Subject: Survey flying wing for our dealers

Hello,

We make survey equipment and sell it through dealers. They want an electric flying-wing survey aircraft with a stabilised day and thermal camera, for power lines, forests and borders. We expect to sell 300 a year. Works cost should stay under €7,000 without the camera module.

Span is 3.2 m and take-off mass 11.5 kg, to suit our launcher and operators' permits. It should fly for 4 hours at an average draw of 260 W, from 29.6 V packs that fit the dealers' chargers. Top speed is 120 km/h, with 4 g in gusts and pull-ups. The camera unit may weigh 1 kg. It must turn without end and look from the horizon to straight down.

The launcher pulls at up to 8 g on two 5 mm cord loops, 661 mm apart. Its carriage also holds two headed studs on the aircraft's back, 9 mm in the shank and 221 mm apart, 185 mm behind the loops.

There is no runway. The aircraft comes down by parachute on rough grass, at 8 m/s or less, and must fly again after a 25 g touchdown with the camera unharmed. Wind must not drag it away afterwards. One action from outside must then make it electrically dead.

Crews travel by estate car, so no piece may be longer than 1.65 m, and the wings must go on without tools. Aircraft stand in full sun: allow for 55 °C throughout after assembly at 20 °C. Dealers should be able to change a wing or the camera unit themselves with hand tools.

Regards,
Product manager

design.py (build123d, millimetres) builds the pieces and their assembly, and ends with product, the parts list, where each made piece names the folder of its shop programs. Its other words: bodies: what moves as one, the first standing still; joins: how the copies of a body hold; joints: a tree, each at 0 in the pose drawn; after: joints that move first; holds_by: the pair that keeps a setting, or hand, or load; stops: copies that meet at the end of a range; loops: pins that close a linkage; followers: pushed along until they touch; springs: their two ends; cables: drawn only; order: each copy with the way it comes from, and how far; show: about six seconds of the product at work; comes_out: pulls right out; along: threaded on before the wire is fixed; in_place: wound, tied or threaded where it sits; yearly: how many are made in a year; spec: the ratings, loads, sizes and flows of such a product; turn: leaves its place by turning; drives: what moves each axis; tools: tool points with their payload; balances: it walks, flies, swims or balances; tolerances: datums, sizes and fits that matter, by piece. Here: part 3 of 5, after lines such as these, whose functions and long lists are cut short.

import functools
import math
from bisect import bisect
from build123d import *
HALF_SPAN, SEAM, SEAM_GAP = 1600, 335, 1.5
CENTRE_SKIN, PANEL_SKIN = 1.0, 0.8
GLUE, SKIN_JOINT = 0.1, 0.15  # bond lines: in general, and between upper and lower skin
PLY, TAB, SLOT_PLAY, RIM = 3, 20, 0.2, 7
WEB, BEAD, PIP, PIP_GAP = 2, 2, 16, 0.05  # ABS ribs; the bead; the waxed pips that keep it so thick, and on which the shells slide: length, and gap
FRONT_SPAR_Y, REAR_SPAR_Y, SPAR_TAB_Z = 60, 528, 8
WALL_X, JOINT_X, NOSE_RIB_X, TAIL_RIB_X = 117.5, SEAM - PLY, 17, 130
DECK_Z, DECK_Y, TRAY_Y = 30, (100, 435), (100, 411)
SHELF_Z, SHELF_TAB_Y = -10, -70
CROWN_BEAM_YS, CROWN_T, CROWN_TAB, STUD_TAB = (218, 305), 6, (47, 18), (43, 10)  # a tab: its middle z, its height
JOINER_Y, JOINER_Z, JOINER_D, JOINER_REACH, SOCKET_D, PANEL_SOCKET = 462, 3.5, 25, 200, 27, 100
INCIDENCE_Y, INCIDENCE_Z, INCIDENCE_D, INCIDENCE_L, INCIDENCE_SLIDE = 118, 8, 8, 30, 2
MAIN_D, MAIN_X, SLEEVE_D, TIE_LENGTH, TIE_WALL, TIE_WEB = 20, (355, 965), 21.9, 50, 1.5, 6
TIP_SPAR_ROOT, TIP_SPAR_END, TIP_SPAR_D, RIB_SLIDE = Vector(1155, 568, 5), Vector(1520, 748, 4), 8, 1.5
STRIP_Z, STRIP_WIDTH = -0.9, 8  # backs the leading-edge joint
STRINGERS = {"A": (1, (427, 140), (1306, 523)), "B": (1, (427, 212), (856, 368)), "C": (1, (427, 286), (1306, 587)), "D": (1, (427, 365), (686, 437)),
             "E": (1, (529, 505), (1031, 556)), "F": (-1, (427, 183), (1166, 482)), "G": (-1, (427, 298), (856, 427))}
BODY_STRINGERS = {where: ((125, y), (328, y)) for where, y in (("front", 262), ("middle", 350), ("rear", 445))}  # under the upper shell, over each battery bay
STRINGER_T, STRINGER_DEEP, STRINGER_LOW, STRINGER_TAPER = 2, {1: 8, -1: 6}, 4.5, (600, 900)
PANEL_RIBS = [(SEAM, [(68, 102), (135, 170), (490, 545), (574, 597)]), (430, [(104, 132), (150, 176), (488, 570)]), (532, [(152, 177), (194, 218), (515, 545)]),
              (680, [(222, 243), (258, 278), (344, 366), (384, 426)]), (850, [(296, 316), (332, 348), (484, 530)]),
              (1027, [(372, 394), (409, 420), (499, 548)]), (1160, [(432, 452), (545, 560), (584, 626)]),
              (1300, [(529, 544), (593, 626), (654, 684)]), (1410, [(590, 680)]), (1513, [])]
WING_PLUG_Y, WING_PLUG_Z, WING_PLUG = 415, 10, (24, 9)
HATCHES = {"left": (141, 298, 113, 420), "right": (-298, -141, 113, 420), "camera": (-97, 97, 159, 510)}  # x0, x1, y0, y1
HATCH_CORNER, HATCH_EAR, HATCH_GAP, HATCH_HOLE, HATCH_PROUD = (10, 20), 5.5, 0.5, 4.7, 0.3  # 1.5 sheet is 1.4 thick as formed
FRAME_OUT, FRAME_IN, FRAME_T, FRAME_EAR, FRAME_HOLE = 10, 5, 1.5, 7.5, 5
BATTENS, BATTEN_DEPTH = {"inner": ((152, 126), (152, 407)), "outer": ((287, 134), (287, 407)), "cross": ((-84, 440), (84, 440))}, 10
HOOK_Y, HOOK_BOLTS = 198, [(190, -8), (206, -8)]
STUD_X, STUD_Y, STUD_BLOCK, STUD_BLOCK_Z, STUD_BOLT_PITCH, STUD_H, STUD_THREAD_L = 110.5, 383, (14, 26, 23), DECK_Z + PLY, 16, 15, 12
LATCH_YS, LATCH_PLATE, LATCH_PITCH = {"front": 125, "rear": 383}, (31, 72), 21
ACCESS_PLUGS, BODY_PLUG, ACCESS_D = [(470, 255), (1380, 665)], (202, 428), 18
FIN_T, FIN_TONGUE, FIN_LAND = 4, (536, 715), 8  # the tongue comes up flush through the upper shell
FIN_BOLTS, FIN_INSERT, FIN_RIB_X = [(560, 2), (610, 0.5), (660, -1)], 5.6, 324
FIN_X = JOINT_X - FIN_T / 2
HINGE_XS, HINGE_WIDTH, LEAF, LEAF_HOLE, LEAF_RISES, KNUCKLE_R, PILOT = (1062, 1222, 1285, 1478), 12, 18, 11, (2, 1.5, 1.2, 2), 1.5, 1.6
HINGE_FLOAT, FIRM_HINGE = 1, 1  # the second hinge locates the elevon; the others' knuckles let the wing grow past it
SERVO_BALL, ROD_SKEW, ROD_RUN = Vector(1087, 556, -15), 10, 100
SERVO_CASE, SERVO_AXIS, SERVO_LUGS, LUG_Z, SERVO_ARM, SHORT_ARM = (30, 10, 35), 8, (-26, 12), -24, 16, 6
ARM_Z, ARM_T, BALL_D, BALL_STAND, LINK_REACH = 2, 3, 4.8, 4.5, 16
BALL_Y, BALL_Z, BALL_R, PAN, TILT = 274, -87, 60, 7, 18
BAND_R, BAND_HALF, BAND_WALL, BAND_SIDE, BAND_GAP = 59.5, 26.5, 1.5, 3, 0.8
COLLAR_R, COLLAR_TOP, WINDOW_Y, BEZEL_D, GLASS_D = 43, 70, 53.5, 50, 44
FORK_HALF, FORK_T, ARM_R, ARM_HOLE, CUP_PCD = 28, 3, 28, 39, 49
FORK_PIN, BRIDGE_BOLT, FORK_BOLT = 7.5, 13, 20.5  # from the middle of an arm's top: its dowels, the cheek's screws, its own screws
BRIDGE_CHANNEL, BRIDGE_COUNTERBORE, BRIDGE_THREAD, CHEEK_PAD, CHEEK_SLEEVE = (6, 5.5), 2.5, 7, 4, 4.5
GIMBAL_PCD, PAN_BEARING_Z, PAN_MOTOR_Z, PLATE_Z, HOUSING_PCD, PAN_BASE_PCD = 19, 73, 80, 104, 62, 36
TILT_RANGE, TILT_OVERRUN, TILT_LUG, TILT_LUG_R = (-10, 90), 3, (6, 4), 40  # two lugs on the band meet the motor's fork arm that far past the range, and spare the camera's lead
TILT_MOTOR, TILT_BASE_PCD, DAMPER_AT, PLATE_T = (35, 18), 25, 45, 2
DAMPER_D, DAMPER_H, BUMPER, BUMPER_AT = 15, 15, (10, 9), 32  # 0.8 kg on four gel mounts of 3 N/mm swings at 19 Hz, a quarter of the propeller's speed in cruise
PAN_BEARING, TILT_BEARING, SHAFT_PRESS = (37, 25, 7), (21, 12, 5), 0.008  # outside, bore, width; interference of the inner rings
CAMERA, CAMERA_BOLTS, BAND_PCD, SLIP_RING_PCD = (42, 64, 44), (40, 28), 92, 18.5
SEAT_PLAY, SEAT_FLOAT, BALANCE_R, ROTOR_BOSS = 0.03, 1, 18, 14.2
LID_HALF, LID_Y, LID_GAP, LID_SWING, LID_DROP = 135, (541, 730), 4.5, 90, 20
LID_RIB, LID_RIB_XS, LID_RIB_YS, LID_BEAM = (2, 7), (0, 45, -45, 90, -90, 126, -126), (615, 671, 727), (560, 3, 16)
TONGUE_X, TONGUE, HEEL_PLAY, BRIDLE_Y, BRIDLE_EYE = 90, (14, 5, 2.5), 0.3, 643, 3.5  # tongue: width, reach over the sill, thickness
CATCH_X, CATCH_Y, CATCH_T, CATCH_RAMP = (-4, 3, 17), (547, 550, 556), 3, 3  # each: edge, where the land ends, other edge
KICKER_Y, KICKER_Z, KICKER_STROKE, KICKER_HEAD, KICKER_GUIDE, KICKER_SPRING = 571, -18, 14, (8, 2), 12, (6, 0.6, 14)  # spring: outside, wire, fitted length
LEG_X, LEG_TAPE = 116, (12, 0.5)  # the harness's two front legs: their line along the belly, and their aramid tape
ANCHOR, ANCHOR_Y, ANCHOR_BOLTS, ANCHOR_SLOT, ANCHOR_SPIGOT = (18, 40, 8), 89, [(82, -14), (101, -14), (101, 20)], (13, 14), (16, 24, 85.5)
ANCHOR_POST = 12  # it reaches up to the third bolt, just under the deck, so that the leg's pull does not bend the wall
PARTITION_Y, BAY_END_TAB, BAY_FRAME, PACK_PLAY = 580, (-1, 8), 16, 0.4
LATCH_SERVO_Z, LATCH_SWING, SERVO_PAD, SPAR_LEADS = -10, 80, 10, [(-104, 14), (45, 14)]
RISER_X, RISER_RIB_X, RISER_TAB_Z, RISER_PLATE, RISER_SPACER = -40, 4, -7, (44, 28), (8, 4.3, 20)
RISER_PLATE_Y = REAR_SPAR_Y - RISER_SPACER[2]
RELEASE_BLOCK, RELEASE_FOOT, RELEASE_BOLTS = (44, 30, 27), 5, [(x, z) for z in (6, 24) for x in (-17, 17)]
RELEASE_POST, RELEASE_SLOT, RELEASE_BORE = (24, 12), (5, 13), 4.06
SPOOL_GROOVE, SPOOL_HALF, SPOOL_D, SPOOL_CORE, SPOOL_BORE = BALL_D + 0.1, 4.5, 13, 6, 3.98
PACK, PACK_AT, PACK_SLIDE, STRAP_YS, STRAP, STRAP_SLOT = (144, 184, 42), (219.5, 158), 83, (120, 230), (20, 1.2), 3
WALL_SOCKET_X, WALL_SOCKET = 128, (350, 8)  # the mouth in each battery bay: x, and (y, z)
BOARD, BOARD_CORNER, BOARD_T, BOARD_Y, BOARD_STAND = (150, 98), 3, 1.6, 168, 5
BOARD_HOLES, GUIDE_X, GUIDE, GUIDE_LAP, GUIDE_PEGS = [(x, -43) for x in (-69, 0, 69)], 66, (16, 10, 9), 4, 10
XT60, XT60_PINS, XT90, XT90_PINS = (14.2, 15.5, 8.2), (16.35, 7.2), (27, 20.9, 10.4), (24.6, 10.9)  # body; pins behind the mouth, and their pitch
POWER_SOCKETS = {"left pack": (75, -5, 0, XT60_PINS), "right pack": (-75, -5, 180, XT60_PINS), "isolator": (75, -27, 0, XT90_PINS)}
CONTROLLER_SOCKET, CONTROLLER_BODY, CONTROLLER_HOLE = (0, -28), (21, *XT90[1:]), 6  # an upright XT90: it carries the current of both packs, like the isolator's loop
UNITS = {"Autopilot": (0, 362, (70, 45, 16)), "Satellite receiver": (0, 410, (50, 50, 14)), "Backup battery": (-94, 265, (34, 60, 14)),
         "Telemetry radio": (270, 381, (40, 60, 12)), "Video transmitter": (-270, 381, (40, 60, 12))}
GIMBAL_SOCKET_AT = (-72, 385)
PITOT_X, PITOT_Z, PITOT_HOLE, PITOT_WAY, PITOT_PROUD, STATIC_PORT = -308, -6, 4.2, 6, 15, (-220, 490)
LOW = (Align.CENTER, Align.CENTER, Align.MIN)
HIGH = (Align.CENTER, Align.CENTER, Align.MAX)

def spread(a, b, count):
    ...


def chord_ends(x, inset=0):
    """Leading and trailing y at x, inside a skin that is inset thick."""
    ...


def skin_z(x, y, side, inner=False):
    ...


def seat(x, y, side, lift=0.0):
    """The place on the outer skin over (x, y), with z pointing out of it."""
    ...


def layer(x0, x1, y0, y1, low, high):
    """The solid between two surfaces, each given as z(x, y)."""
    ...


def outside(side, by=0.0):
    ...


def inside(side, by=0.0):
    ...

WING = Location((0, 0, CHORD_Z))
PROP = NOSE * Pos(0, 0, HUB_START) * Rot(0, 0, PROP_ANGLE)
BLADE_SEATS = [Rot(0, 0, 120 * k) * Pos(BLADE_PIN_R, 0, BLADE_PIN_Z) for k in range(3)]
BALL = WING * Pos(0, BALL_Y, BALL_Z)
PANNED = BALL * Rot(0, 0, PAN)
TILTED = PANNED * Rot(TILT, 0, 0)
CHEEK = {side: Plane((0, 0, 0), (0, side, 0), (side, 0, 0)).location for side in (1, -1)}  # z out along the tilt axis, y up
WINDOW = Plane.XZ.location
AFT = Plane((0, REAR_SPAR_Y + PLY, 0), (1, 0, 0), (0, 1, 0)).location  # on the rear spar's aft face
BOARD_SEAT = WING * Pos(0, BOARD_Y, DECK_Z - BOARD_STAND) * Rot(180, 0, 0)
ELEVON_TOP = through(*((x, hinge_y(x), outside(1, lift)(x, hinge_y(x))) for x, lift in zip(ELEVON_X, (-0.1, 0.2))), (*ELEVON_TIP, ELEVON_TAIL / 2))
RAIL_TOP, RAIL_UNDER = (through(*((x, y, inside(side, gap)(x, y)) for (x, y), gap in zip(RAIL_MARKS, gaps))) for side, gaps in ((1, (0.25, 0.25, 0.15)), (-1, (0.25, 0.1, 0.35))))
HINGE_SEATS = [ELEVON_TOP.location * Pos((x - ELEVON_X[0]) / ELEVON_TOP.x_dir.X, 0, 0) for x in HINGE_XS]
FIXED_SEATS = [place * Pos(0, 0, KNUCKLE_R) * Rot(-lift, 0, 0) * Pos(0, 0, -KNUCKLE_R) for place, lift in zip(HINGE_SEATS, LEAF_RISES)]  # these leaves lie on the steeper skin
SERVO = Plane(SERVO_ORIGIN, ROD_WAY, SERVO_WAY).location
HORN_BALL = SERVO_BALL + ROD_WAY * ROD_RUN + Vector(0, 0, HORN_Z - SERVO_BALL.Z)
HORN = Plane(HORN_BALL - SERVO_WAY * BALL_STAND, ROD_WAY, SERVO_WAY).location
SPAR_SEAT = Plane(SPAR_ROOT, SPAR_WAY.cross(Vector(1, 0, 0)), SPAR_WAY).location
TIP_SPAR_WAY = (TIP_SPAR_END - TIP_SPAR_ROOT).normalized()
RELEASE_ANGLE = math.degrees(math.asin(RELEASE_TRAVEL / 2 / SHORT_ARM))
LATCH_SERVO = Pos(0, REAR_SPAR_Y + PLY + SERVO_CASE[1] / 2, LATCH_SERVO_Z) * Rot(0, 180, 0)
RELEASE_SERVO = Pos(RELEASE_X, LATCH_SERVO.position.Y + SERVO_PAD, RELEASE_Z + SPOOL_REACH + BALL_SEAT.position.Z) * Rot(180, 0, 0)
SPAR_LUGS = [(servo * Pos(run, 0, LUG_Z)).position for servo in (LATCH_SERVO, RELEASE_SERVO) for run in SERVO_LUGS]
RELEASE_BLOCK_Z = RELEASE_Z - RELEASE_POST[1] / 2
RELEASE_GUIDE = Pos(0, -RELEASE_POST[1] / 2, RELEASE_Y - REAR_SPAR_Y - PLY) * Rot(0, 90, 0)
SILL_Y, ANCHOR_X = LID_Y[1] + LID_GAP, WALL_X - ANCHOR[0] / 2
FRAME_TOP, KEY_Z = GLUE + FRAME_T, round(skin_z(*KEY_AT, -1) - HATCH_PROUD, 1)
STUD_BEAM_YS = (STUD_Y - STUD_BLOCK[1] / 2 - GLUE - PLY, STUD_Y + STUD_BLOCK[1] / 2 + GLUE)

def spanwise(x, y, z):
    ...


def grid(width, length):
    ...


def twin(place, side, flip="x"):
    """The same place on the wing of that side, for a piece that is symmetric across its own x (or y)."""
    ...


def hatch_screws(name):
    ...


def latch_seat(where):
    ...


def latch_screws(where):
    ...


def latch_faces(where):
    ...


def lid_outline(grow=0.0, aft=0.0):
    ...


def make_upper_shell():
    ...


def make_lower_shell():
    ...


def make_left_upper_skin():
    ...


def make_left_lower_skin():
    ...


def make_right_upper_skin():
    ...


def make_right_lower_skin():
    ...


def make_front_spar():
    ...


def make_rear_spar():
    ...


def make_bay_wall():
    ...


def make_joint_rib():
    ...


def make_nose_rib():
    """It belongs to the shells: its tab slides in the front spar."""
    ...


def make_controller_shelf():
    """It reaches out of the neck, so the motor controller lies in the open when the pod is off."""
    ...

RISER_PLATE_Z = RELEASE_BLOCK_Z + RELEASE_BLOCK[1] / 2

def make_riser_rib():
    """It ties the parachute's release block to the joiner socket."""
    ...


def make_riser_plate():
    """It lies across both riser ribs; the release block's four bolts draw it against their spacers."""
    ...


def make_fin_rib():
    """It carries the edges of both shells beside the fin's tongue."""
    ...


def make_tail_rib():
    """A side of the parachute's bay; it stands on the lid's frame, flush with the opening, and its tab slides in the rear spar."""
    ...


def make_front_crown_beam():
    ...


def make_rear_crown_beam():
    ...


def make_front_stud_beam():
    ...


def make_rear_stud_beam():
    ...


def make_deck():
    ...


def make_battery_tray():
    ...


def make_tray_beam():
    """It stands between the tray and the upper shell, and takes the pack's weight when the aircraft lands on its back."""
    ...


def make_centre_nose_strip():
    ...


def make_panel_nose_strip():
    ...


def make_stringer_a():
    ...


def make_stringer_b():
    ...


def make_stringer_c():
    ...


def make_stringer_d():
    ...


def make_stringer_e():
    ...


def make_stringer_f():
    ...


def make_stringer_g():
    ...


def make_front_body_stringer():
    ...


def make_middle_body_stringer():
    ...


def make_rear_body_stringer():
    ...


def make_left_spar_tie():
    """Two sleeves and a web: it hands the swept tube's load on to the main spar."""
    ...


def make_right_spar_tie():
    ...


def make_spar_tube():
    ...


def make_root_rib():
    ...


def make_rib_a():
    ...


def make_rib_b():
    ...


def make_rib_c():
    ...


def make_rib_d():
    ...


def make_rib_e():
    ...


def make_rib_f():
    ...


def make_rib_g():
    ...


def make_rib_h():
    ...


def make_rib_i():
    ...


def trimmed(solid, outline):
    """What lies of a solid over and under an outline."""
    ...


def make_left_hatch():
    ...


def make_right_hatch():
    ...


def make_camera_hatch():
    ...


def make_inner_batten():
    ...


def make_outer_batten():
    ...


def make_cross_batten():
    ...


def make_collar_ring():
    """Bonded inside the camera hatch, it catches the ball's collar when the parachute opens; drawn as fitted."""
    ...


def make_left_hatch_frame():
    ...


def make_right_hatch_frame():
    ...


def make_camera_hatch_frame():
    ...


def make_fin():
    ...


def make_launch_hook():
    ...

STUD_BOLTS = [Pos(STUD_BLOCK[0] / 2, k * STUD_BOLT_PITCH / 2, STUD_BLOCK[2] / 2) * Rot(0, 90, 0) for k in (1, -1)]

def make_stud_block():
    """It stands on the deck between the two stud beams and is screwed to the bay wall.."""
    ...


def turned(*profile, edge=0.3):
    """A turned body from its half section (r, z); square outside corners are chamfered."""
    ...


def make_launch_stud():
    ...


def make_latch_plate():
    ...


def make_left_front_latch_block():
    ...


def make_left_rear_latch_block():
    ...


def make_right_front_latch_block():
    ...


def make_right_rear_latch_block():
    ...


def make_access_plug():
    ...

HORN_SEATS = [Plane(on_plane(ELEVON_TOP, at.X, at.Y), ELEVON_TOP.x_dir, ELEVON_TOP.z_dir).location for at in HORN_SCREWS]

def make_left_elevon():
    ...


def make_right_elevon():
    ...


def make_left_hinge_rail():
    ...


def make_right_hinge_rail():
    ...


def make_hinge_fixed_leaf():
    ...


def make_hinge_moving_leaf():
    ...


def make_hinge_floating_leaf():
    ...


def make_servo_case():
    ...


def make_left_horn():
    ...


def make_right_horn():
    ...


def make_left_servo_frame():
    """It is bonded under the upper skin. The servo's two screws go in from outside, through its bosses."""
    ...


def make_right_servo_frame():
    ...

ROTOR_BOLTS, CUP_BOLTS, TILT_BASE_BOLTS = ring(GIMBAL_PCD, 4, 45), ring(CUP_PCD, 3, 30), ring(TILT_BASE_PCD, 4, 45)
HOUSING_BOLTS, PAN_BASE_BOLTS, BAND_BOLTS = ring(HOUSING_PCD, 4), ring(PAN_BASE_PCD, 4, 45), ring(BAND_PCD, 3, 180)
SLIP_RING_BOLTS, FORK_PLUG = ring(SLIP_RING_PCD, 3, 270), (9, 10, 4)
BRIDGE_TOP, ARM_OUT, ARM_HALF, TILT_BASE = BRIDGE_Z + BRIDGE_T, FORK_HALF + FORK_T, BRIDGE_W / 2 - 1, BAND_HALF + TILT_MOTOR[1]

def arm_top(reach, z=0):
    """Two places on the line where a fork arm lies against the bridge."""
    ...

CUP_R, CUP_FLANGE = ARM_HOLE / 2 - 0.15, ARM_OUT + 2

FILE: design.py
def make_tilt_motor_cup():
    bore = TILT_MOTOR[0] / 2 + 0.5
    with BuildPart() as cup:
        add(turned((bore, FORK_HALF + 0.5), (CUP_R, FORK_HALF + 0.5), (CUP_R, ARM_OUT), (ARM_R, ARM_OUT), (ARM_R, CUP_FLANGE), (CUP_R, CUP_FLANGE), (CUP_R, TILT_BASE + 2),
                   (7, TILT_BASE + 2), (7, TILT_BASE), (bore, TILT_BASE)))
        with Locations(*[Pos(0, 0, CUP_FLANGE) * place for place in CUP_BOLTS], *[Pos(0, 0, TILT_BASE + 2) * place for place in TILT_BASE_BOLTS]):
            Hole(1.35, 2)
    return cup.part


IDLER_Z = FORK_HALF + 0.5


def make_tilt_bearing_housing():
    """Sliding seat for a 6801 bearing, which finds its own place along the axis. In brass it balances the tilt motor about the pan axis.."""
    seat_r, floor = (TILT_BEARING[0] + SEAT_PLAY) / 2, IDLER_Z + TILT_BEARING[2] + SEAT_FLOAT
    with BuildPart() as housing:
        add(turned((seat_r, IDLER_Z), (CUP_R, IDLER_Z), (CUP_R, ARM_OUT), (ARM_R, ARM_OUT), (ARM_R, CUP_FLANGE), (BALANCE_R, CUP_FLANGE), (BALANCE_R, floor + 1.5), (9.3, floor + 1.5), (9.3, floor), (seat_r, floor)))
        with Locations(*[Pos(0, 0, CUP_FLANGE) * place for place in CUP_BOLTS]):
            Hole(1.35, 2)
    return housing.part


def make_trunnion():  # k5 seat for a 6801 bearing
    inner, seat_r, end = BAND_HALF - BAND_SIDE, (TILT_BEARING[1] + SHAFT_PRESS) / 2, IDLER_Z + TILT_BEARING[2]
    return turned((4, inner), (6, inner), (6, BAND_HALF), (7.3, BAND_HALF), (7.3, IDLER_Z), (seat_r, IDLER_Z), (seat_r, end), (4, end))


BAND_RIM = math.sqrt(BAND_R ** 2 - BAND_HALF ** 2) - 2.2  # radius of the lid
LUG_TOUCH = math.degrees(math.asin((ARM_HALF + TILT_LUG[0] / 2) / TILT_LUG_R))  # from upright, where a lug meets the arm's edge
TILT_LUGS = [Rot(0, 0, k * (LUG_TOUCH + TILT_OVERRUN) - end) * Pos(0, TILT_LUG_R, 0) for k, end in zip((1, -1), TILT_RANGE)]


def make_ball_band():
    """The tilting middle of the ball: a cup that is open toward the idler side."""
    inner = BAND_HALF - BAND_SIDE
    with BuildPart() as room:
        Sphere(BAND_R - BAND_WALL)
        Box(2 * inner, 2 * BAND_R, 2 * BAND_R, mode=Mode.INTERSECT)
        with Locations(WINDOW * Pos(0, 0, WINDOW_Y - 4)):
            Cylinder(BEZEL_D / 2 + 10, 20, align=LOW, mode=Mode.SUBTRACT)
        with Locations(*[CHEEK[-1] * place * Pos(6, 0, inner) for place in BAND_BOLTS]):
            Box(18, 6, 8, align=HIGH, mode=Mode.SUBTRACT)  # screw bosses
    with BuildPart() as band:
        Sphere(BAND_R, rotation=(0, 90, 0))
        Box(2 * BAND_HALF, 2 * BAND_R + 2, 2 * BAND_R + 2, mode=Mode.INTERSECT)
        add(room.part, mode=Mode.SUBTRACT)
        with Locations(CHEEK[-1] * Pos(0, 0, inner)):
            Cylinder(BAND_RIM + 0.15, BAND_SIDE, align=LOW, mode=Mode.SUBTRACT)
            with Locations(*BAND_BOLTS):
                Hole(0.85, 8)
        with Locations(WINDOW * Pos(0, 0, WINDOW_Y)):
            Cylinder(BEZEL_D, 10, align=LOW, mode=Mode.SUBTRACT)
            Hole(GLASS_D / 2 + 1.2, 6)
        with Locations(CHEEK[1] * Pos(0, 0, BAND_HALF)):  # pilot for the tilt rotor
            Cylinder(ROTOR_BOSS + 2, 0.8, align=LOW)
            Cylinder(ROTOR_BOSS + 0.1, 0.8, align=LOW, mode=Mode.SUBTRACT)
            with Locations(*TILT_LUGS):  # tilt stops
                Cylinder(TILT_LUG[0] / 2, TILT_LUG[1], align=LOW)
        with Locations(*[CHEEK[1] * Pos(0, 0, BAND_HALF) * place for place in ROTOR_BOLTS]):
            Hole(1.4, BAND_SIDE)
    return band.part


def make_band_lid():
    inner = BAND_HALF - BAND_SIDE
    with BuildPart() as lid:
        with Locations((0, 0, inner)):
            Cylinder(BAND_RIM, BAND_SIDE, align=LOW)
            with Locations(*grid(*CAMERA_BOLTS)):
                Cylinder(3.5, inner - CAMERA[0] / 2, align=HIGH)
        with Locations((0, 0, BAND_HALF)):
            Hole(6.05, BAND_SIDE)
            with Locations(*BAND_BOLTS):
                CounterBoreHole(1.2, 2.4, 1.5, BAND_SIDE)
            with Locations(*grid(*CAMERA_BOLTS)):
                CounterBoreHole(1.4, 2.6, 1.5, 6)
    return lid.part


COLLAR_RIM = Plane(Pos(0, COLLAR_TOP, COLLAR_R) * Rot(90.7, 0, 0))  # with draft
CHEEK_PADS = arm_top(BRIDGE_BOLT, ARM_OUT)


def cheek_body(inset):
    with BuildPart() as body:
        with BuildSketch():
            Circle(BALL_R - inset)
            Rectangle(2 * (COLLAR_R - inset), COLLAR_TOP + 2 + inset, align=(Align.CENTER, Align.MIN))
            split(bisect_by=Plane.YZ)
        revolve(axis=Axis.Y, revolution_arc=-180)
    return body.part


def band_room():
    with BuildPart() as room:
        Sphere(BAND_R + BAND_GAP + 0.4)
        Box(2 * BALL_R + 4, 2 * BALL_R + 4, 2 * (BAND_HALF + BAND_GAP), mode=Mode.INTERSECT)
    return room.part


def cheek_wells():
    """The drafted wells over the two screws' heads."""
    with BuildPart() as wells:
        with Locations(*[place * Pos(0, 0, CHEEK_PAD) for place in CHEEK_PADS]):
            Cone(2.95, 3.3, 20, align=LOW)
    return wells.part


def make_cheek():
    """One side of the ball, with its half of the collar; z runs out along the tilt axis."""
    with BuildPart() as room:
        add(cheek_body(BAND_WALL))
        with Locations(*CHEEK_PADS):
            Cone(4.2, 4.55, 20, align=LOW, mode=Mode.SUBTRACT)
    with BuildPart() as cheek:
        add(cheek_body(0))
        add(room.part, mode=Mode.SUBTRACT)
        add(band_room(), mode=Mode.SUBTRACT)
        add(cheek_wells(), mode=Mode.SUBTRACT)
        split(bisect_by=Plane.XY.offset(GLUE))
        split(bisect_by=COLLAR_RIM)
        with Locations(*CHEEK_PADS):
            Cylinder(CHEEK_SLEEVE / 2 + 0.05, 2 * CHEEK_PAD + 1, mode=Mode.SUBTRACT)
    return cheek.part


def make_bezel():
    r = GLASS_D / 2
    return turned((r + 0.05, WINDOW_Y - 4), (r + 1.1, WINDOW_Y - 4), (r + 1.1, WINDOW_Y), (BEZEL_D / 2, WINDOW_Y), (BEZEL_D / 2, WINDOW_Y + 1.5), (r - 1, WINDOW_Y + 1.5), (r - 1, WINDOW_Y + 0.5), (r + 0.05, WINDOW_Y + 0.5), edge=0.2)


def make_window_glass():
    return turned((0, WINDOW_Y - 1.5), (GLASS_D / 2, WINDOW_Y - 1.5), (GLASS_D / 2, WINDOW_Y + 0.5), (0, WINDOW_Y + 0.5), edge=0.2)


def make_camera():
    with BuildPart() as camera:
        Box(*CAMERA)
        fillet(camera.edges().filter_by(Axis.Y), 3)
        with Locations(WINDOW * Pos(0, 0, CAMERA[1] / 2)):
            with Locations((0, 5, 0)):
                Cylinder(11, 11, align=LOW)  # daylight zoom
            with Locations((0, -13, 0)):
                Cylinder(6, 9, align=LOW)  # thermal lens
        with Locations(*[CHEEK[-1] * Pos(0, 0, CAMERA[0] / 2) * place for place in grid(*CAMERA_BOLTS)]):
            Hole(1.25, 5)  # M2.5
    return camera.part


def gimbal_rotor(diameter, height, bore):
    r = diameter / 2
    with BuildPart() as rotor:
        add(turned((bore, 0), (ROTOR_BOSS, 0), (ROTOR_BOSS, 1), (r, 1), (r, height - 5.5), (r - 2.5, height - 5.5), (r - 2.5, 4.5), (bore, 4.5), edge=0))
        with Locations(*ROTOR_BOLTS):
            Cylinder(1.25, 4.5, align=LOW, mode=Mode.SUBTRACT)  # M2.5
    return rotor.part


def gimbal_stator(diameter, height, bore, bolts, thread):
    r = diameter / 2
    with BuildPart() as stator:
        add(turned((bore - 1, 1), (bore - 0.03, 1), (bore - 0.03, 4.6), (bore + 0.6, 4.6), (bore + 0.6, 6), (r - 2.9, 6), (r - 2.9, height - 5), (r, height - 5), (r, height), (bore - 1, height), edge=0))
        with Locations(*[Pos(0, 0, height) * place for place in bolts]):
            Hole(thread / 2, 4.5)
    return stator.part


def make_pan_rotor():
    return gimbal_rotor(47, PLATE_Z - PAN_MOTOR_Z, 7.3)


def make_pan_stator():
    with BuildPart() as stator:
        add(gimbal_stator(47, PLATE_Z - PAN_MOTOR_Z, 7.3, PAN_BASE_BOLTS, 3))
        with Locations(*[Pos(0, 0, PLATE_Z - PAN_MOTOR_Z) * place for place in SLIP_RING_BOLTS]):
            Hole(1, 4.5)  # M2
    return stator.part


def make_tilt_rotor():
    return gimbal_rotor(*TILT_MOTOR, 4.5)


def make_tilt_stator():
    return gimbal_stator(*TILT_MOTOR, 4.5, TILT_BASE_BOLTS, 2.5)


SLIP_RING_TOP, SLIP_RING_END = PLATE_Z + 2.5, PAN_BEARING_Z + 2


def make_slip_ring_stator():
    with BuildPart() as stator:
        add(turned((0, SLIP_RING_TOP), (12, SLIP_RING_TOP), (12, PLATE_Z), (6.2, PLATE_Z), (6.2, 84), (3.98, 84), (3.98, 100), (0, 100), edge=0))
        with Locations(*[Pos(0, 0, SLIP_RING_TOP) * place for place in SLIP_RING_BOLTS]):
            Hole(1.1, SLIP_RING_TOP - PLATE_Z)
    return stator.part


def make_slip_ring_rotor():
    return turned((0, 99.9), (3.95, 99.9), (3.95, SLIP_RING_END), (0, SLIP_RING_END), edge=0)


def make_damper():
    r = DAMPER_D / 2
    return turned((0, -10), (2, -10), (2, 0), (r, 0), (r, DAMPER_H), (2, DAMPER_H), (2, DAMPER_H + 10), (0, DAMPER_H + 10))


def make_bumper():
    """Stuck under the deck, it catches the camera plate in a landing.."""
    r, height = BUMPER[0] / 2, BUMPER[1]
    return turned((0, 0), (r, 0), (0.84 * r, -height), (0, -height), edge=0)


# ================================================================ parachute
def bay_layer(low, high):
    return layer(-TAIL_RIB_X - BAY_FRAME - 3, TAIL_RIB_X + BAY_FRAME + 3, REAR_SPAR_Y, SILL_Y + BAY_FRAME + 3, low, high)


def block(x0, x1, y0, y1, radius=0):
    with BuildSketch() as outline:
        with Locations(((x0 + x1) / 2, (y0 + y1) / 2)):
            RectangleRounded(x1 - x0, y1 - y0, radius) if radius else Rectangle(x1 - x0, y1 - y0)
    return outline.sketch


CATCH_Z, HEEL_Y = LATCH_SERVO_Z - ARM_Z, SILL_Y - HEEL_PLAY
LID_PIVOT = Pos(0, HEEL_Y, outside(-1, -0.2)(TONGUE_X, HEEL_Y))
BRIDLE_Z = inside(-1, 0.6 + BRIDLE_EYE / 2)(0, BRIDLE_Y)
KICKER = Pos(0, KICKER_Y, KICKER_Z)
GUIDE_Z = KICKER_HEAD[1] + KICKER_SPRING[2]  # above the kicker's foot, like the next
CLIP_Z = GUIDE_Z + KICKER_GUIDE + KICKER_STROKE


def lid_frame_blank():
    with BuildSketch() as flange:
        add(block(-TAIL_RIB_X - BAY_FRAME, TAIL_RIB_X + BAY_FRAME, REAR_SPAR_Y + PLY + 1, SILL_Y + BAY_FRAME, 3))
        add(block(-TAIL_RIB_X, TAIL_RIB_X, LID_Y[0] + FRAME_IN, SILL_Y, 3), mode=Mode.SUBTRACT)
        with Locations((LEG_X, LID_Y[0] + FRAME_IN), (-LEG_X, LID_Y[0] + FRAME_IN)):  # ways for the harness legs
            RectangleRounded(LEG_TAPE[0] + 3, 2 * FRAME_IN + 3, 2, mode=Mode.SUBTRACT)
    return flange.sketch


def make_lid_frame():
    return trimmed(bay_layer(inside(-1, GLUE), inside(-1, FRAME_TOP)), lid_frame_blank())


def lid_catch():
    """Its lip rests on the latch servo's arm, which comes in under a ramp and draws the lid shut."""
    (x0, land_x, x1), (y0, land_y, y1), top = CATCH_X, CATCH_Y, CATCH_Z + CATCH_RAMP + CATCH_T / 2
    with BuildPart() as catch:
        with BuildSketch(Plane.XZ.offset(-y1)):
            Polygon((x0, CATCH_Z), (land_x, CATCH_Z), (x1, CATCH_Z + CATCH_RAMP), (x1, top), (x0, top), align=None)
        extrude(amount=y1 - y0)
        split(bisect_by=Plane(Pos(0, land_y, CATCH_Z) * Rot(-20, 0, 0)))
        with BuildSketch(Plane.YZ.offset(x0)):
            foot, back = inside(-1, -0.4)(0, y1), sum(LID_BEAM[:2]) + 1
            Polygon((y1, foot), (back, foot + 0.3), (back, top - 4), (back - 4, top), (y1, top), align=None)
        extrude(amount=x1 - x0)
    return catch.part


def make_parachute_lid():
    """Its two tongues only lie on the sill, so nothing holds it once it has swung open."""
    (thick, high), (beam_y, beam_t, beam_high), (wide, reach, tongue_t) = LID_RIB, LID_BEAM, TONGUE
    half, foot = max(LID_RIB_XS) + thick / 2, inside(-1, -0.4)
    with BuildSketch() as plate:
        add(lid_outline())
        with Locations((LEG_X, LID_Y[0]), (-LEG_X, LID_Y[0])):  # ways for the harness legs
            Rectangle(LEG_TAPE[0] + 2, 4, mode=Mode.SUBTRACT)
    with BuildSketch() as ribs:
        for x in LID_RIB_XS:
            add(block(x - thick / 2, x + thick / 2, beam_y + 1, LID_RIB_YS[-1]))
        with Locations(*[(0, y) for y in LID_RIB_YS]):
            Rectangle(2 * half, thick)
        with Locations((0, BRIDLE_Y)):
            RectangleRounded(8, 16, 2)
    with BuildPart() as lid:
        add(trimmed(bay_layer(outside(-1), inside(-1, GLUE)), plate.sketch))
        add(trimmed(bay_layer(foot, inside(-1, high)), ribs.sketch))
        with BuildSketch(Plane.XZ.offset(-beam_y)):  # the beam carries the front corners from the catch
            with BuildLine():
                sole = Spline(*[(x, foot(x, beam_y)) for x in spread(-half - 1, half + 1, 6)])
                Polyline(sole @ 1, sole @ 1 + (0, high + 1), (20, foot(0, beam_y) + beam_high), (-20, foot(0, beam_y) + beam_high), sole @ 0 + (0, high + 1), sole @ 0)
            make_face()
        extrude(amount=-beam_t)
        add(lid_catch())
        with Locations(KICKER):  # the kicker's pad
            Cylinder(KICKER_HEAD[0] / 2 + 2, KICKER_Z - foot(0, KICKER_Y), align=HIGH)
        for x in (TONGUE_X, -TONGUE_X):
            add(trimmed(bay_layer(outside(-1, -0.2), inside(-1, FRAME_TOP + tongue_t + 0.3)), block(x - wide / 2, x + wide / 2, LID_Y[1] - 10, HEEL_Y)))
            add(trimmed(bay_layer(inside(-1, FRAME_TOP + 0.03), inside(-1, FRAME_TOP + tongue_t)), block(x - wide / 2, x + wide / 2, LID_Y[1], SILL_Y + reach)))
        with Locations(spanwise(0, BRIDLE_Y, BRIDLE_Z)):  # the bridle's eye; tied at its middle, the lid drags like a pilot chute
            Cylinder(BRIDLE_EYE / 2, 10, mode=Mode.SUBTRACT)
    return lid.part


def make_kicker_guide():
    """Bonded to the partition.."""
    reach = PARTITION_Y - KICKER_Y
    with BuildPart() as guide:
        with BuildSketch(Plane.XY.offset(GUIDE_Z)):
            Circle(5)
            Polygon((5, 0), (5, reach - 2), (14, reach - 2), (14, reach), (-14, reach), (-14, reach - 2), (-5, reach - 2), (-5, 0), align=None)
            Circle(2.15, mode=Mode.SUBTRACT)
        extrude(amount=KICKER_GUIDE)
    return guide.part


def make_kicker_pin():
    r, head = KICKER_HEAD[0] / 2, KICKER_HEAD[1]
    return turned((0, 0), (r, 0), (r, head), (2, head), (2, CLIP_Z - 0.05), (1.6, CLIP_Z - 0.05), (1.6, CLIP_Z + 0.6), (2, CLIP_Z + 0.6), (2, CLIP_Z + 3), (0, CLIP_Z + 3), edge=0)


def make_kicker_spring():
    """Seated on the pin's head and under the guide: 12.5 N with the lid shut, 4 N at the end of the stroke.."""
    outer, wire, length = KICKER_SPRING
    return turned((outer / 2 - wire, 0), (outer / 2, 0), (outer / 2, length), (outer / 2 - wire, length), edge=0)


def make_kicker_clip():
    with BuildPart() as clip:
        with BuildSketch():
            Circle(3.5)
            Circle(1.6, mode=Mode.SUBTRACT)
            Rectangle(5, 2.7, align=(Align.MIN, Align.CENTER), mode=Mode.SUBTRACT)
        extrude(amount=0.6)
    return clip.part


def make_parachute():
    """The canopy in its bag: it is smaller than the opening all round, and lies only on the lid.."""
    outline = block(PACK_PLAY - TAIL_RIB_X, TAIL_RIB_X - PACK_PLAY, PARTITION_Y + WEB + PACK_PLAY, SILL_Y - PACK_PLAY, 12)
    return trimmed(bay_layer(inside(-1, LID_RIB[1] + 0.05), inside(1, PACK_PLAY)), outline)


def make_leg_anchor():
    """It is bolted to the bay wall. A harness leg is looped round the sleeve in its slot, and leaves aft over a round lip.."""
    (width, length, rim), (slot_y, bolt_z) = ANCHOR, ANCHOR_BOLTS[0]
    belly = lambda y, lift: (y, skin_z(ANCHOR_X, y, -1) + lift)
    with BuildPart() as anchor:
        for wide, long, middle, corner, lift in ((width, length, ANCHOR_Y, 1, CENTRE_SKIN + 0.5), (*ANCHOR_SPIGOT, 2.5, 0.1)):
            with BuildSketch(Plane.YZ) as side:
                Polygon(belly(middle - long / 2, lift), belly(middle + long / 2, lift), (middle + long / 2, bolt_z + rim), (middle - long / 2, bolt_z + rim), align=None)
            with BuildPart(mode=Mode.PRIVATE) as bar:
                extrude(side.sketch, wide / 2, both=True)
            add(trimmed(bar.part, block(-wide / 2, wide / 2, middle - long / 2, middle + long / 2, corner)))
        with BuildSketch(Plane.YZ) as post:
            SlotArc(Edge.make_line(*ANCHOR_BOLTS[1:]), ANCHOR_POST)
        extrude(post.sketch, width / 2, both=True)
        with Locations((0, slot_y, bolt_z)):
            Box(*ANCHOR_SLOT, 40, mode=Mode.SUBTRACT)
        fillet(anchor.edges().filter_by(Axis.X).sort_by_distance((0, *belly(slot_y + ANCHOR_SLOT[1] / 2, 0)))[0], 5)
        with Locations(*[spanwise(0, *at) for at in ANCHOR_BOLTS]):
            Cylinder(2.15, width, mode=Mode.SUBTRACT)
    return anchor.part


def make_servo_pad():
    """It sets the release servo off the spar, so that its short arm reaches the pin.."""
    pitch = SERVO_LUGS[1] - SERVO_LUGS[0]
    with BuildPart() as pad:
        with BuildSketch():
            RectangleRounded(pitch + 8, 16, 3)
            RectangleRounded(pitch - 10, 9, 3, mode=Mode.SUBTRACT)
            with GridLocations(pitch, 0, 2, 1):
                Circle(1.45, mode=Mode.SUBTRACT)
        extrude(amount=SERVO_PAD)
    return pad.part


def make_release_block():
    """Its foot lies on z = 0."""
    (width, height, reach), post = RELEASE_BLOCK, RELEASE_POST
    with BuildPart() as part:
        with Locations((0, -height / 2, 0)):
            Box(width, height, RELEASE_FOOT, align=LOW)
        with Locations((0, -post[1] / 2, 0)):
            Box(*post, reach, align=LOW)
        fillet(part.edges().filter_by(Axis.Z), 1)
        with Locations((0, -post[1] / 2, reach)):
            Box(RELEASE_SLOT[0], post[1], RELEASE_SLOT[1], align=HIGH, mode=Mode.SUBTRACT)
        with Locations(RELEASE_GUIDE):
            Cylinder(RELEASE_BORE / 2, post[0], mode=Mode.SUBTRACT)
        with Locations(*[(x, -z, RELEASE_FOOT) for x, z in RELEASE_BOLTS]):
            Hole(2.25)
    return part.part


def make_release_spool():
    half, rim, core, bore = SPOOL_GROOVE / 2, SPOOL_D / 2, SPOOL_CORE / 2, SPOOL_BORE / 2
    return turned((bore, -SPOOL_HALF), (rim, -SPOOL_HALF), (rim, -half), (core, -half), (core, half), (rim, half), (rim, SPOOL_HALF), (bore, SPOOL_HALF), edge=0)


# ================================================================ electrics
def make_power_board():
    with BuildPart() as board:
        with BuildSketch():
            RectangleRounded(*BOARD, BOARD_CORNER)
            with Locations(*BOARD_HOLES):
                Circle(1.6, mode=Mode.SUBTRACT)
            for x, y, angle, (behind, pitch) in POWER_SOCKETS.values():
                with Locations(*[Pos(x, y) * Rot(0, 0, angle) * Pos(-behind, k * pitch / 2) for k in (1, -1)]):
                    Circle(1.35 if pitch == XT60_PINS[1] else 1.9, mode=Mode.SUBTRACT)
            with Locations(CONTROLLER_SOCKET):
                with GridLocations(XT90_PINS[1], 0, 2, 1):
                    Circle(CONTROLLER_HOLE / 2, mode=Mode.SUBTRACT)
        extrude(amount=BOARD_T)
    return board.part


def make_board_guide():
    """Pegged and bonded under the deck; the board's front edge slides into its slot."""
    width, length, height = GUIDE
    mouth, top, under = length / 2, 0.1 - BOARD_STAND, -0.1 - BOARD_STAND - BOARD_T
    end = mouth - GUIDE_LAP - 0.5
    with BuildPart() as guide:
        Box(*GUIDE, align=HIGH)
        with BuildSketch(Plane.YZ):
            Polygon((end, under), (mouth - 1, under), (mouth, under - 0.8), (mouth, top + 0.8), (mouth - 1, top), (end, top), align=None)
        extrude(amount=width / 2, both=True, mode=Mode.SUBTRACT)
        with GridLocations(GUIDE_PEGS, 0, 2, 1):
            Cylinder(1.4, PLY, align=LOW)
    return guide.part


def cased(width, length, height, aerial=0, fins=0):
    """A bought unit in its case, hanging from z = 0; its aerial points down."""
    with BuildPart() as unit:
        Box(width, length, height, align=HIGH)
        fillet(unit.edges().filter_by(Axis.Z), min(3, width / 5))
        chamfer(unit.faces().sort_by(Axis.Z)[0].edges(), 0.8)
        if aerial:
            with Locations((0, length / 2 - 7, -height)):
                Cylinder(4, aerial, align=HIGH)
        if fins:
            with Locations((0, -7, -height)):
                with GridLocations(width / (fins + 1), 0, fins, 1):
                    Box(1.2, length - 20, 8, align=HIGH)
    return unit.part


def small_socket(width, thick):
    """Its mouth lies on z = 0."""
    with BuildPart() as socket:
        Box(width, thick, 12, align=HIGH)
        Box(width - 1.4, thick - 1.2, 4.5, align=HIGH, mode=Mode.SUBTRACT)
    return socket.part


def small_plug(width, thick):
    with BuildPart() as plug:
        Box(width, thick, 8, align=LOW)
        Box(width - 1.38, thick - 1.18, 4, align=HIGH)
    return plug.part


def make_fork_plug():
    with BuildPart() as plug:
        Box(*FORK_PLUG, align=LOW)
    return plug.part


def power_socket(length, width, thick):
    """Its mouth lies on x = 0."""
    with BuildPart() as socket:
        Box(length, width, thick, align=(Align.MAX, Align.CENTER, Align.MIN))
        with Locations((0, 0, thick / 2)):
            Box(8, width - 2, thick - 2, align=(Align.MAX, Align.CENTER, Align.CENTER), mode=Mode.SUBTRACT)
    return socket.part


def power_plug(width, thick):
    with BuildPart() as plug:
        Box(8, width, thick, align=(Align.MIN, Align.CENTER, Align.MIN))
        with Locations((0, 0, thick / 2)):
            Box(7.5, width - 1.98, thick - 1.98, align=(Align.MAX, Align.CENTER, Align.CENTER))
    return plug.part


def make_wing_socket():
    with BuildPart() as socket:
        Box(*WING_PLUG, 12, align=HIGH)
        Box(WING_PLUG[0] - 4, WING_PLUG[1] - 3.6, 6, align=HIGH, mode=Mode.SUBTRACT)
    return socket.part


def make_wing_plug():
    with BuildPart() as plug:
        Box(*WING_PLUG, 9, align=LOW)
        Box(WING_PLUG[0] - 4.4, WING_PLUG[1] - 4, 5.5, align=HIGH)
    return plug.part


PITOT_REACH = FRONT_SPAR_Y + PLY - round(chord_ends(PITOT_X)[0]) + PITOT_PROUD


def make_airspeed_probe():
    with BuildPart() as probe:
        Box(18, 12, 14, align=HIGH)
        Cylinder(2, PITOT_REACH, align=LOW)
        Cylinder(1, PITOT_REACH, align=LOW, mode=Mode.SUBTRACT)
    return probe.part


def make_static_port():
    """Its mouth lies flush in the belly, at z = 0."""
    skin = CENTRE_SKIN + GLUE
    return turned((0.5, 0), (1.85, 0), (1.85, -skin), (5, -skin), (5, -skin - 1), (1.2, -skin - 1), (1.2, -6), (0.5, -6), edge=0)


def strap(width, length, height):
    """Round a unit of that size and the plywood that carries it."""
    with BuildPart() as band:
        with BuildSketch(Plane.XZ):
            with Locations((0, (PLY - height) / 2)):
                RectangleRounded(width + 2 * STRAP[1], height + PLY + 2 * STRAP[1], 1.5)
                Rectangle(width, height + PLY, mode=Mode.SUBTRACT)
        extrude(amount=STRAP[0] / 2, both=True)
    return band.part


# ================================================================ standard parts
@functools.cache
def tube(outer, bore, length):
    return turned((bore / 2, 0), (outer / 2, 0), (outer / 2, length), (bore / 2, length), edge=min(0.3, (outer - bore) / 8, length / 2.5))


@functools.cache
def dowel(d, length):
    return turned((0, 0), (d / 2, 0), (d / 2, length), (0, length), edge=d / 10)


@functools.cache
def nut(d, flats, height):
    with BuildPart() as part:
        with BuildSketch():
            RegularPolygon(flats / 2, 6, major_radius=False)
            Circle(d / 2, mode=Mode.SUBTRACT)
        extrude(amount=height)
    return part.part


@functools.cache
def screw(kind, d, length):
    """ISO 4762 cap, ISO 7380 button, ISO 10642 countersunk, pan-head tapping, or slotted panel screw."""
    r = d / 2
    head, high = {"cap": (0.75 * d + 0.4, d), "button": (0.95 * d, 0.55 * d), "sunk": (1.12 * d, 0), "tapping": (0.95 * d, 0.83 * d), "panel": (7.3, 1.5)}[kind]
    tip = [(0, -length), (0.2, -length), (r, 0.8 * d - length)] if kind == "tapping" else [(0, -length), (0.78 * r, -length), (r, 0.12 * d - length)]
    with BuildPart() as part:
        with BuildSketch(Plane.XZ):
            with BuildLine():
                if kind == "sunk":
                    Polyline(*tip, (r, r - head), (head, 0), (0, 0), close=True)
                else:
                    rim, crown = {"cap": (0.9, 0.92), "button": (0.15, 0.42), "tapping": (0.55, 0.66), "panel": (0.4, 0.6)}[kind]
                    Polyline((crown * head, high), (0, high), *tip, (r, 0), (head, 0), (head, rim * high))
                    RadiusArc((head, rim * high), (crown * head, high), -1.3 * math.hypot(head - crown * head, high - rim * high))
            make_face()
        revolve()
        with BuildSketch(Plane.XY.offset(high)):
            if kind == "panel":
                Rectangle(2 * head + 1, 1.4)
            elif kind == "tapping":
                Rectangle(d, 0.25 * d)
                Rectangle(0.25 * d, d)
            else:
                RegularPolygon((0.38 if kind == "cap" else 0.31) * d, 6, major_radius=False)
        extrude(amount=-0.8 if kind == "panel" else -0.42 * d, mode=Mode.SUBTRACT)
    return part.part


@functools.cache
def insert(d, length):
    return turned((d / 2, 0), (d / 2 + 0.5, 0), (d / 2 + 0.5, -length), (d / 2, -length), edge=0)


def make_fin_insert():
    """Drawn as it sits, with its knurl melted into the hole."""
    return turned((2, 0), (FIN_INSERT / 2, 0), (FIN_INSERT / 2, -FIN_T), (4, -FIN_T), (4, -FIN_T - 0.6), (2, -FIN_T - 0.6), edge=0)


@functools.cache
def anchor_nut(d):
    return turned((d / 2, 0), (d + 3, 0), (d + 3, 1), (d / 2 + 1.25, 1), (d / 2 + 1.25, d + 2), (d / 2, d + 2), edge=0)


def make_thumb_screw():
    with BuildPart() as part:
        add(turned((0, -8), (1.5, -8), (1.5, 0), (6, 0), (6, 3), (0, 3)))
        with PolarLocations(6.2, 18):
            Cylinder(0.6, 3, align=LOW, mode=Mode.SUBTRACT)
    return part.part


# ================================================================ where the copies go
def wings(*places, flip="x"):
    """The places on the left wing, then their twins on the right."""
    return [WING * twin(place, side, flip) for side in (1, -1) for place in places]


def rib_places(x, thick=PLY):
    return [WING * Plane.YZ.offset(at).location for at in (x, -x - thick)]


def flat_places(z):
    return [WING * Pos(0, 0, z), WING * Pos(0, 0, z + PLY) * Rot(0, 180, 0)]


def hatch_seats(lift):
    return [WING * seat(x, y, -1, lift) for name in HATCHES for x, y in hatch_screws(name)]


def unit_place(name):
    return WING * Pos(*UNITS[name][:2], DECK_Z)


def across(y, thick=PLY):
    """The place of a flat piece that stands across the span, from y to y + thick."""
    return WING * Plane.XZ.offset(-y - thick).location


def on_edge(start, end):
    """The places of a stiffener on the left and on the right."""
    runs = [(Vector(side * start[0], start[1]), Vector(side * (end[0] - start[0]), end[1] - start[1])) for side in (1, -1)]
    return [WING * Plane(origin, run, run.cross(Vector(0, 0, 1))).offset(-STRINGER_T / 2).location for origin, run in runs]


ROD_AXIS = (HORN_BALL - SERVO_BALL).normalized()
LATCH_SEATS = [place for where in LATCH_YS for place in latch_screws(where)]
LATCH_BLOCK_SHIFTS = {where: [Pos(latch_faces(where)[0].position - latch_faces(where)[1].position), Pos()] for where in LATCH_YS}
*SOCKET_SEATS, LOOP_SEAT = [BOARD_SEAT * Pos(x, y, BOARD_T) * Rot(0, 0, angle) for x, y, angle, _ in POWER_SOCKETS.values()]
CONTROLLER_SEAT = BOARD_SEAT * Plane((*CONTROLLER_SOCKET, BOARD_T + CONTROLLER_BODY[0]), (0, 0, 1), (0, 1, 0)).offset(-CONTROLLER_BODY[2] / 2).location
BOARD_SCREWS = [BOARD_SEAT * Pos(at) for at in BOARD_HOLES]
FLOATING_SEATS = [place for k, place in enumerate(HINGE_SEATS) if k != FIRM_HINGE]

LUG_WASHER, SPAR_FRONT_SEATS = (6, 2.7, 0.5), [WING * Pos(at.X, REAR_SPAR_Y, at.Z) * Plane.XZ.location for at in SPAR_LUGS]
RELEASE_ARM = WING * RELEASE_SERVO * Rot(0, 0, RELEASE_ANGLE)
RELEASE_SEAT = WING * AFT * Pos(RISER_X, -RELEASE_BLOCK_Z, 0)
STUD_SEAT = Pos(STUD_X, STUD_Y, STUD_BLOCK_Z)
PAN_TOP = BALL * Pos(0, 0, PLATE_Z + PLATE_T)
MOTOR_SIDE, IDLER_SIDE = (PANNED * CHEEK[side] for side in (1, -1))
BAND_MOTOR_SIDE, BAND_LID_SIDE = (TILTED * CHEEK[side] for side in (1, -1))
FLIP, WASHER = Rot(180, 0, 0), (9, 4.3, 0.8)
SHELF_TOP = WING * Pos(0, 0, SHELF_Z + PLY) * Rot(0, 180, 0)
WALL_SEATS = wings(Pos(WALL_SOCKET_X, WALL_SOCKET[0], WALL_SOCKET[1] - XT60[2] / 2), flip="y")
ANCHOR_SEATS = [spanwise(WALL_X + PLY, *at) for at in ANCHOR_BOLTS]
GIMBAL_SOCKET = WING * Pos(*GIMBAL_SOCKET_AT, DECK_Z - WING_PLUG[1] / 2) * Plane.XZ.location
PLUG_SEATS = wings(*[seat(x, y, 1, 0.05) for x, y in ACCESS_PLUGS]) + wings(seat(*BODY_PLUG, 1, 0.05))
BLADE_PINS = [PROP * place * Rot(90, 0, 0) for place in BLADE_SEATS]
RAIL_SEATS = [place * Pos(0, -LEAF_HOLE, 1) for place in FIXED_SEATS]

if __name__ == "__main__":
    assembly = Compound(children=[
        # centre body
        WING * Pos(0, 0, DECK_Z) * make_deck(),  # Deck-1
        *[place * make_battery_tray() for place in flat_places(DECK_Z)],  # Battery tray
        *[WING * Pos(0, PACK_AT[1], 0) * Rot(90, angle, 0) * Pos(0, 0, -PLY / 2) * make_tray_beam() for angle in (0, 180)],  # Tray beam
        *[place * make_bay_wall() for place in rib_places(WALL_X)],  # Bay wall
        across(FRONT_SPAR_Y) * make_front_spar(),  # Front spar-1
        across(CROWN_BEAM_YS[0], CROWN_T) * make_front_crown_beam(),  # Front crown beam-1
        across(CROWN_BEAM_YS[1], CROWN_T) * make_rear_crown_beam(),  # Rear crown beam-1
        across(STUD_BEAM_YS[0]) * make_front_stud_beam(),  # Front stud beam-1
        across(STUD_BEAM_YS[1]) * make_rear_stud_beam(),  # Rear stud beam-1
        across(REAR_SPAR_Y) * make_rear_spar(),  # Rear spar-1
        *[place * make_joint_rib() for place in rib_places(JOINT_X)],  # Joint rib
        *[place * make_nose_rib() for place in rib_places(NOSE_RIB_X, WEB)],  # Nose rib
        WING * Pos(0, 0, SHELF_Z) * make_controller_shelf(),  # Controller shelf-1
        *[Pos(RISER_X, 0, 0) * place * make_riser_rib() for place in rib_places(RISER_RIB_X)],  # Riser rib
        Pos(RISER_X, 0, RISER_PLATE_Z) * across(RISER_PLATE_Y) * make_riser_plate(),  # Riser plate-1
        *[place * make_fin_rib() for place in rib_places(FIN_RIB_X, WEB)],  # Fin rib
        *[place * make_tail_rib() for place in rib_places(TAIL_RIB_X, WEB)],  # Tail rib
        *[place * make_centre_nose_strip() for place in flat_places(STRIP_Z)],  # Centre nose strip
        WING * spanwise(-SEAM, JOINER_Y, JOINER_Z) * tube(SOCKET_D, JOINER_D + 0.1, 2 * SEAM),  # Centre socket-1
        WING * make_upper_shell(),  # Upper shell-1
        WING * make_lower_shell(),  # Lower shell-1
        *[place * make_front_body_stringer() for place in on_edge(*BODY_STRINGERS["front"])],  # Front body stringer
        *[place * make_middle_body_stringer() for place in on_edge(*BODY_STRINGERS["middle"])],  # Middle body stringer
        *[place * make_rear_body_stringer() for place in on_edge(*BODY_STRINGERS["rear"])],  # Rear body stringer
        WING * make_left_hatch_frame(),  # Left hatch frame-1
        WING * make_right_hatch_frame(),  # Right hatch frame-1
        WING * make_camera_hatch_frame(),  # Camera hatch frame-1
        WING * make_left_hatch(),  # Left hatch-1
        WING * make_right_hatch(),  # Right hatch-1
        WING * make_camera_hatch(),  # Camera hatch-1
        *[place * make_inner_batten() for place in on_edge(*BATTENS["inner"])],  # Inner batten
        *[place * make_outer_batten() for place in on_edge(*BATTENS["outer"])],  # Outer batten
        on_edge(*BATTENS["cross"])[0] * make_cross_batten(),  # Cross batten-1
        WING * make_collar_ring(),  # Collar ring-1
        *[place * FLIP * anchor_nut(4) for place in hatch_seats(-CENTRE_SKIN - FRAME_TOP - 0.03)],  # Hatch nut
        *[place * screw("panel", 4, 8) for place in hatch_seats(HATCH_PROUD + 0.12)],  # Hatch screw
        *[place * make_fin() for place in wings(Pos(FIN_X, 0, 0))],  # Fin
        *[place * make_fin_insert() for place in wings(*[spanwise(JOINT_X, *at) for at in FIN_BOLTS])],  # Fin insert
        *[place * tube(*WASHER) for place in wings(*[spanwise(SEAM, *at) for at in FIN_BOLTS])],  # Fin washer
        *[place * screw("button", 4, 8) for place in wings(*[spanwise(SEAM + WASHER[2], *at) for at in FIN_BOLTS])],  # Fin screw
        *[place * make_launch_hook() for place in rib_places(JOINT_X - PLY)],  # Launch hook
        *[place * screw("button", 3, 6) for place in wings(*[spanwise(SEAM, *at) for at in HOOK_BOLTS])],  # Hook screw
        *[place * make_stud_block() for place in wings(STUD_SEAT, flip="y")],  # Stud block
        *[place * screw("button", 4, 12) for place in wings(*[STUD_SEAT * at * Pos(0, 0, PLY) for at in STUD_BOLTS])],  # Stud block screw
        *[place * make_launch_stud() for place in wings(STUD_SEAT * Pos(0, 0, STUD_BLOCK[2]))],  # Launch stud
        *[place * screw("button", 4, 25) for place in wings(STUD_SEAT * Pos(0, 0, STUD_BLOCK[2] + STUD_H))],  # Stud screw
        # wing joints
        *[place * make_left_front_latch_block() for place in wings(*LATCH_BLOCK_SHIFTS["front"])[:2]],  # Left front latch block
        *[place * make_left_rear_latch_block() for place in wings(*LATCH_BLOCK_SHIFTS["rear"])[:2]],  # Left rear latch block
        *[place * make_right_front_latch_block() for place in wings(*LATCH_BLOCK_SHIFTS["front"])[2:]],  # Right front latch block
        *[place * make_right_rear_latch_block() for place in wings(*LATCH_BLOCK_SHIFTS["rear"])[2:]],  # Right rear latch block
        *[place * insert(3, 5) for place in wings(*latch_faces("front"), *latch_faces("rear"))],  # Latch insert
        *[place * make_latch_plate() for place in wings(*map(latch_seat, LATCH_YS))],  # Latch plate
        *[place * screw("button", 3, 8) for place in wings(*[at * Pos(0, 0, 1) for at in LATCH_SEATS[1::2]])],  # Latch screw
        *[place * make_thumb_screw() for place in wings(*[at * Pos(0, 0, 1) for at in LATCH_SEATS[::2]])],  # Thumb screw
        *[place * tube(SOCKET_D, JOINER_D + 0.1, PANEL_SOCKET) for place in wings(spanwise(SEAM, JOINER_Y, JOINER_Z))],  # Panel socket
        *[place * tube(JOINER_D, JOINER_D - 3, JOINER_REACH + PANEL_SOCKET) for place in wings(spanwise(SEAM - JOINER_REACH, JOINER_Y, JOINER_Z))],  # Joiner
        *[place * tube(SLEEVE_D, MAIN_D + 0.1, SEAM + PANEL_SOCKET - MAIN_X[0]) for place in wings(spanwise(MAIN_X[0], JOINER_Y, JOINER_Z))],  # Spar sleeve
        *[place * dowel(INCIDENCE_D, INCIDENCE_L) for place in wings(spanwise(SEAM - 12, INCIDENCE_Y, INCIDENCE_Z))],  # Incidence pin
        *[place * make_wing_socket() for place in wings(spanwise(SEAM, WING_PLUG_Y, WING_PLUG_Z))],  # Wing socket
        *[place * make_wing_plug() for place in wings(spanwise(SEAM, WING_PLUG_Y, WING_PLUG_Z))],  # Wing plug
        # wing panels
        *[place * tube(MAIN_D, MAIN_D - 2, MAIN_X[1] - MAIN_X[0]) for place in wings(spanwise(MAIN_X[0], JOINER_Y, JOINER_Z))],  # Main spar
        *[place * make_spar_tube() for place in wings(SPAR_SEAT)],  # Spar tube
        *[place * tube(TIP_SPAR_D, TIP_SPAR_D - 2, round((TIP_SPAR_END - TIP_SPAR_ROOT).length)) for place in wings(Plane(TIP_SPAR_ROOT, z_dir=TIP_SPAR_WAY).location)],  # Tip spar
        WING * make_left_spar_tie(),  # Left spar tie-1
        WING * make_right_spar_tie(),  # Right spar tie-1
        *[place * make_root_rib() for place in rib_places(PANEL_RIBS[0][0])],  # Root rib
        *[place * make_rib_a() for place in rib_places(PANEL_RIBS[1][0], WEB)],  # Rib A
        *[place * make_rib_b() for place in rib_places(PANEL_RIBS[2][0], WEB)],  # Rib B
        *[place * make_rib_c() for place in rib_places(PANEL_RIBS[3][0], WEB)],  # Rib C
        *[place * make_rib_d() for place in rib_places(PANEL_RIBS[4][0], WEB)],  # Rib D
        *[place * make_rib_e() for place in rib_places(PANEL_RIBS[5][0], WEB)],  # Rib E
        *[place * make_rib_f() for place in rib_places(PANEL_RIBS[6][0], WEB)],  # Rib F
        *[place * make_rib_g() for place in rib_places(PANEL_RIBS[7][0], WEB)],  # Rib G
        *[place * make_rib_h() for place in rib_places(PANEL_RIBS[8][0], WEB)],  # Rib H
        *[place * make_rib_i() for place in rib_places(PANEL_RIBS[9][0], WEB)],  # Rib I
        *[place * make_panel_nose_strip() for place in flat_places(STRIP_Z)],  # Panel nose strip
        wings(RAIL_TOP.location)[0] * make_left_hinge_rail(),  # Left hinge rail-1
        wings(RAIL_TOP.location)[1] * make_right_hinge_rail(),  # Right hinge rail-1
        WING * make_left_upper_skin(),  # Left upper skin-1
        WING * make_left_lower_skin(),  # Left lower skin-1
        WING * make_right_upper_skin(),  # Right upper skin-1
        WING * make_right_lower_skin(),  # Right lower skin-1
        *[place * make_stringer_a() for place in on_edge(*STRINGERS["A"][1:])],  # Stringer A
        *[place * make_stringer_b() for place in on_edge(*STRINGERS["B"][1:])],  # Stringer B
        *[place * make_stringer_c() for place in on_edge(*STRINGERS["C"][1:])],  # Stringer C
        *[place * make_stringer_d() for place in on_edge(*STRINGERS["D"][1:])],  # Stringer D
        *[place * make_stringer_e() for place in on_edge(*STRINGERS["E"][1:])],  # Stringer E
        *[place * make_stringer_f() for place in on_edge(*STRINGERS["F"][1:])],  # Stringer F
        *[place * make_stringer_g() for place in on_edge(*STRINGERS["G"][1:])],  # Stringer G
        *[place * make_access_plug() for place in PLUG_SEATS],  # Access plug
        # elevons and their servos
        wings(ELEVON_TOP.location)[0] * make_left_elevon(),  # Left elevon-1
        wings(ELEVON_TOP.location)[1] * make_right_elevon(),  # Right elevon-1
        *[place * make_hinge_fixed_leaf() for place in wings(*FIXED_SEATS)],  # Fixed leaf
        *[place * make_hinge_moving_leaf() for place in wings(HINGE_SEATS[FIRM_HINGE])],  # Moving leaf
        *[place * make_hinge_floating_leaf() for place in wings(*FLOATING_SEATS)],  # Floating leaf
        *[place * screw("tapping", 2.2, 9.5) for place in wings(*RAIL_SEATS[:3])],  # Rail screw
        *[place * screw("tapping", 2.2, 6.5) for place in wings(RAIL_SEATS[3])],  # Tip rail screw
        *[place * screw("tapping", 2.2, 6.5) for place in wings(*[at * Pos(0, LEAF_HOLE, 1) for at in HINGE_SEATS])],  # Leaf screw
        WING * make_left_horn(),  # Left horn-1
        WING * make_right_horn(),  # Right horn-1
        *[place * insert(2, 4) for place in wings(HORN)],  # Horn insert
        *[place * screw("tapping", 2.2, 16) for place in wings(*HORN_SEATS)],  # Horn screw
        WING * make_left_servo_frame(),  # Left servo frame-1
        WING * make_right_servo_frame(),  # Right servo frame-1
        *[place * make_servo_case() for place in wings(SERVO, flip="y") + [WING * LATCH_SERVO, WING * RELEASE_SERVO]],  # Servo case
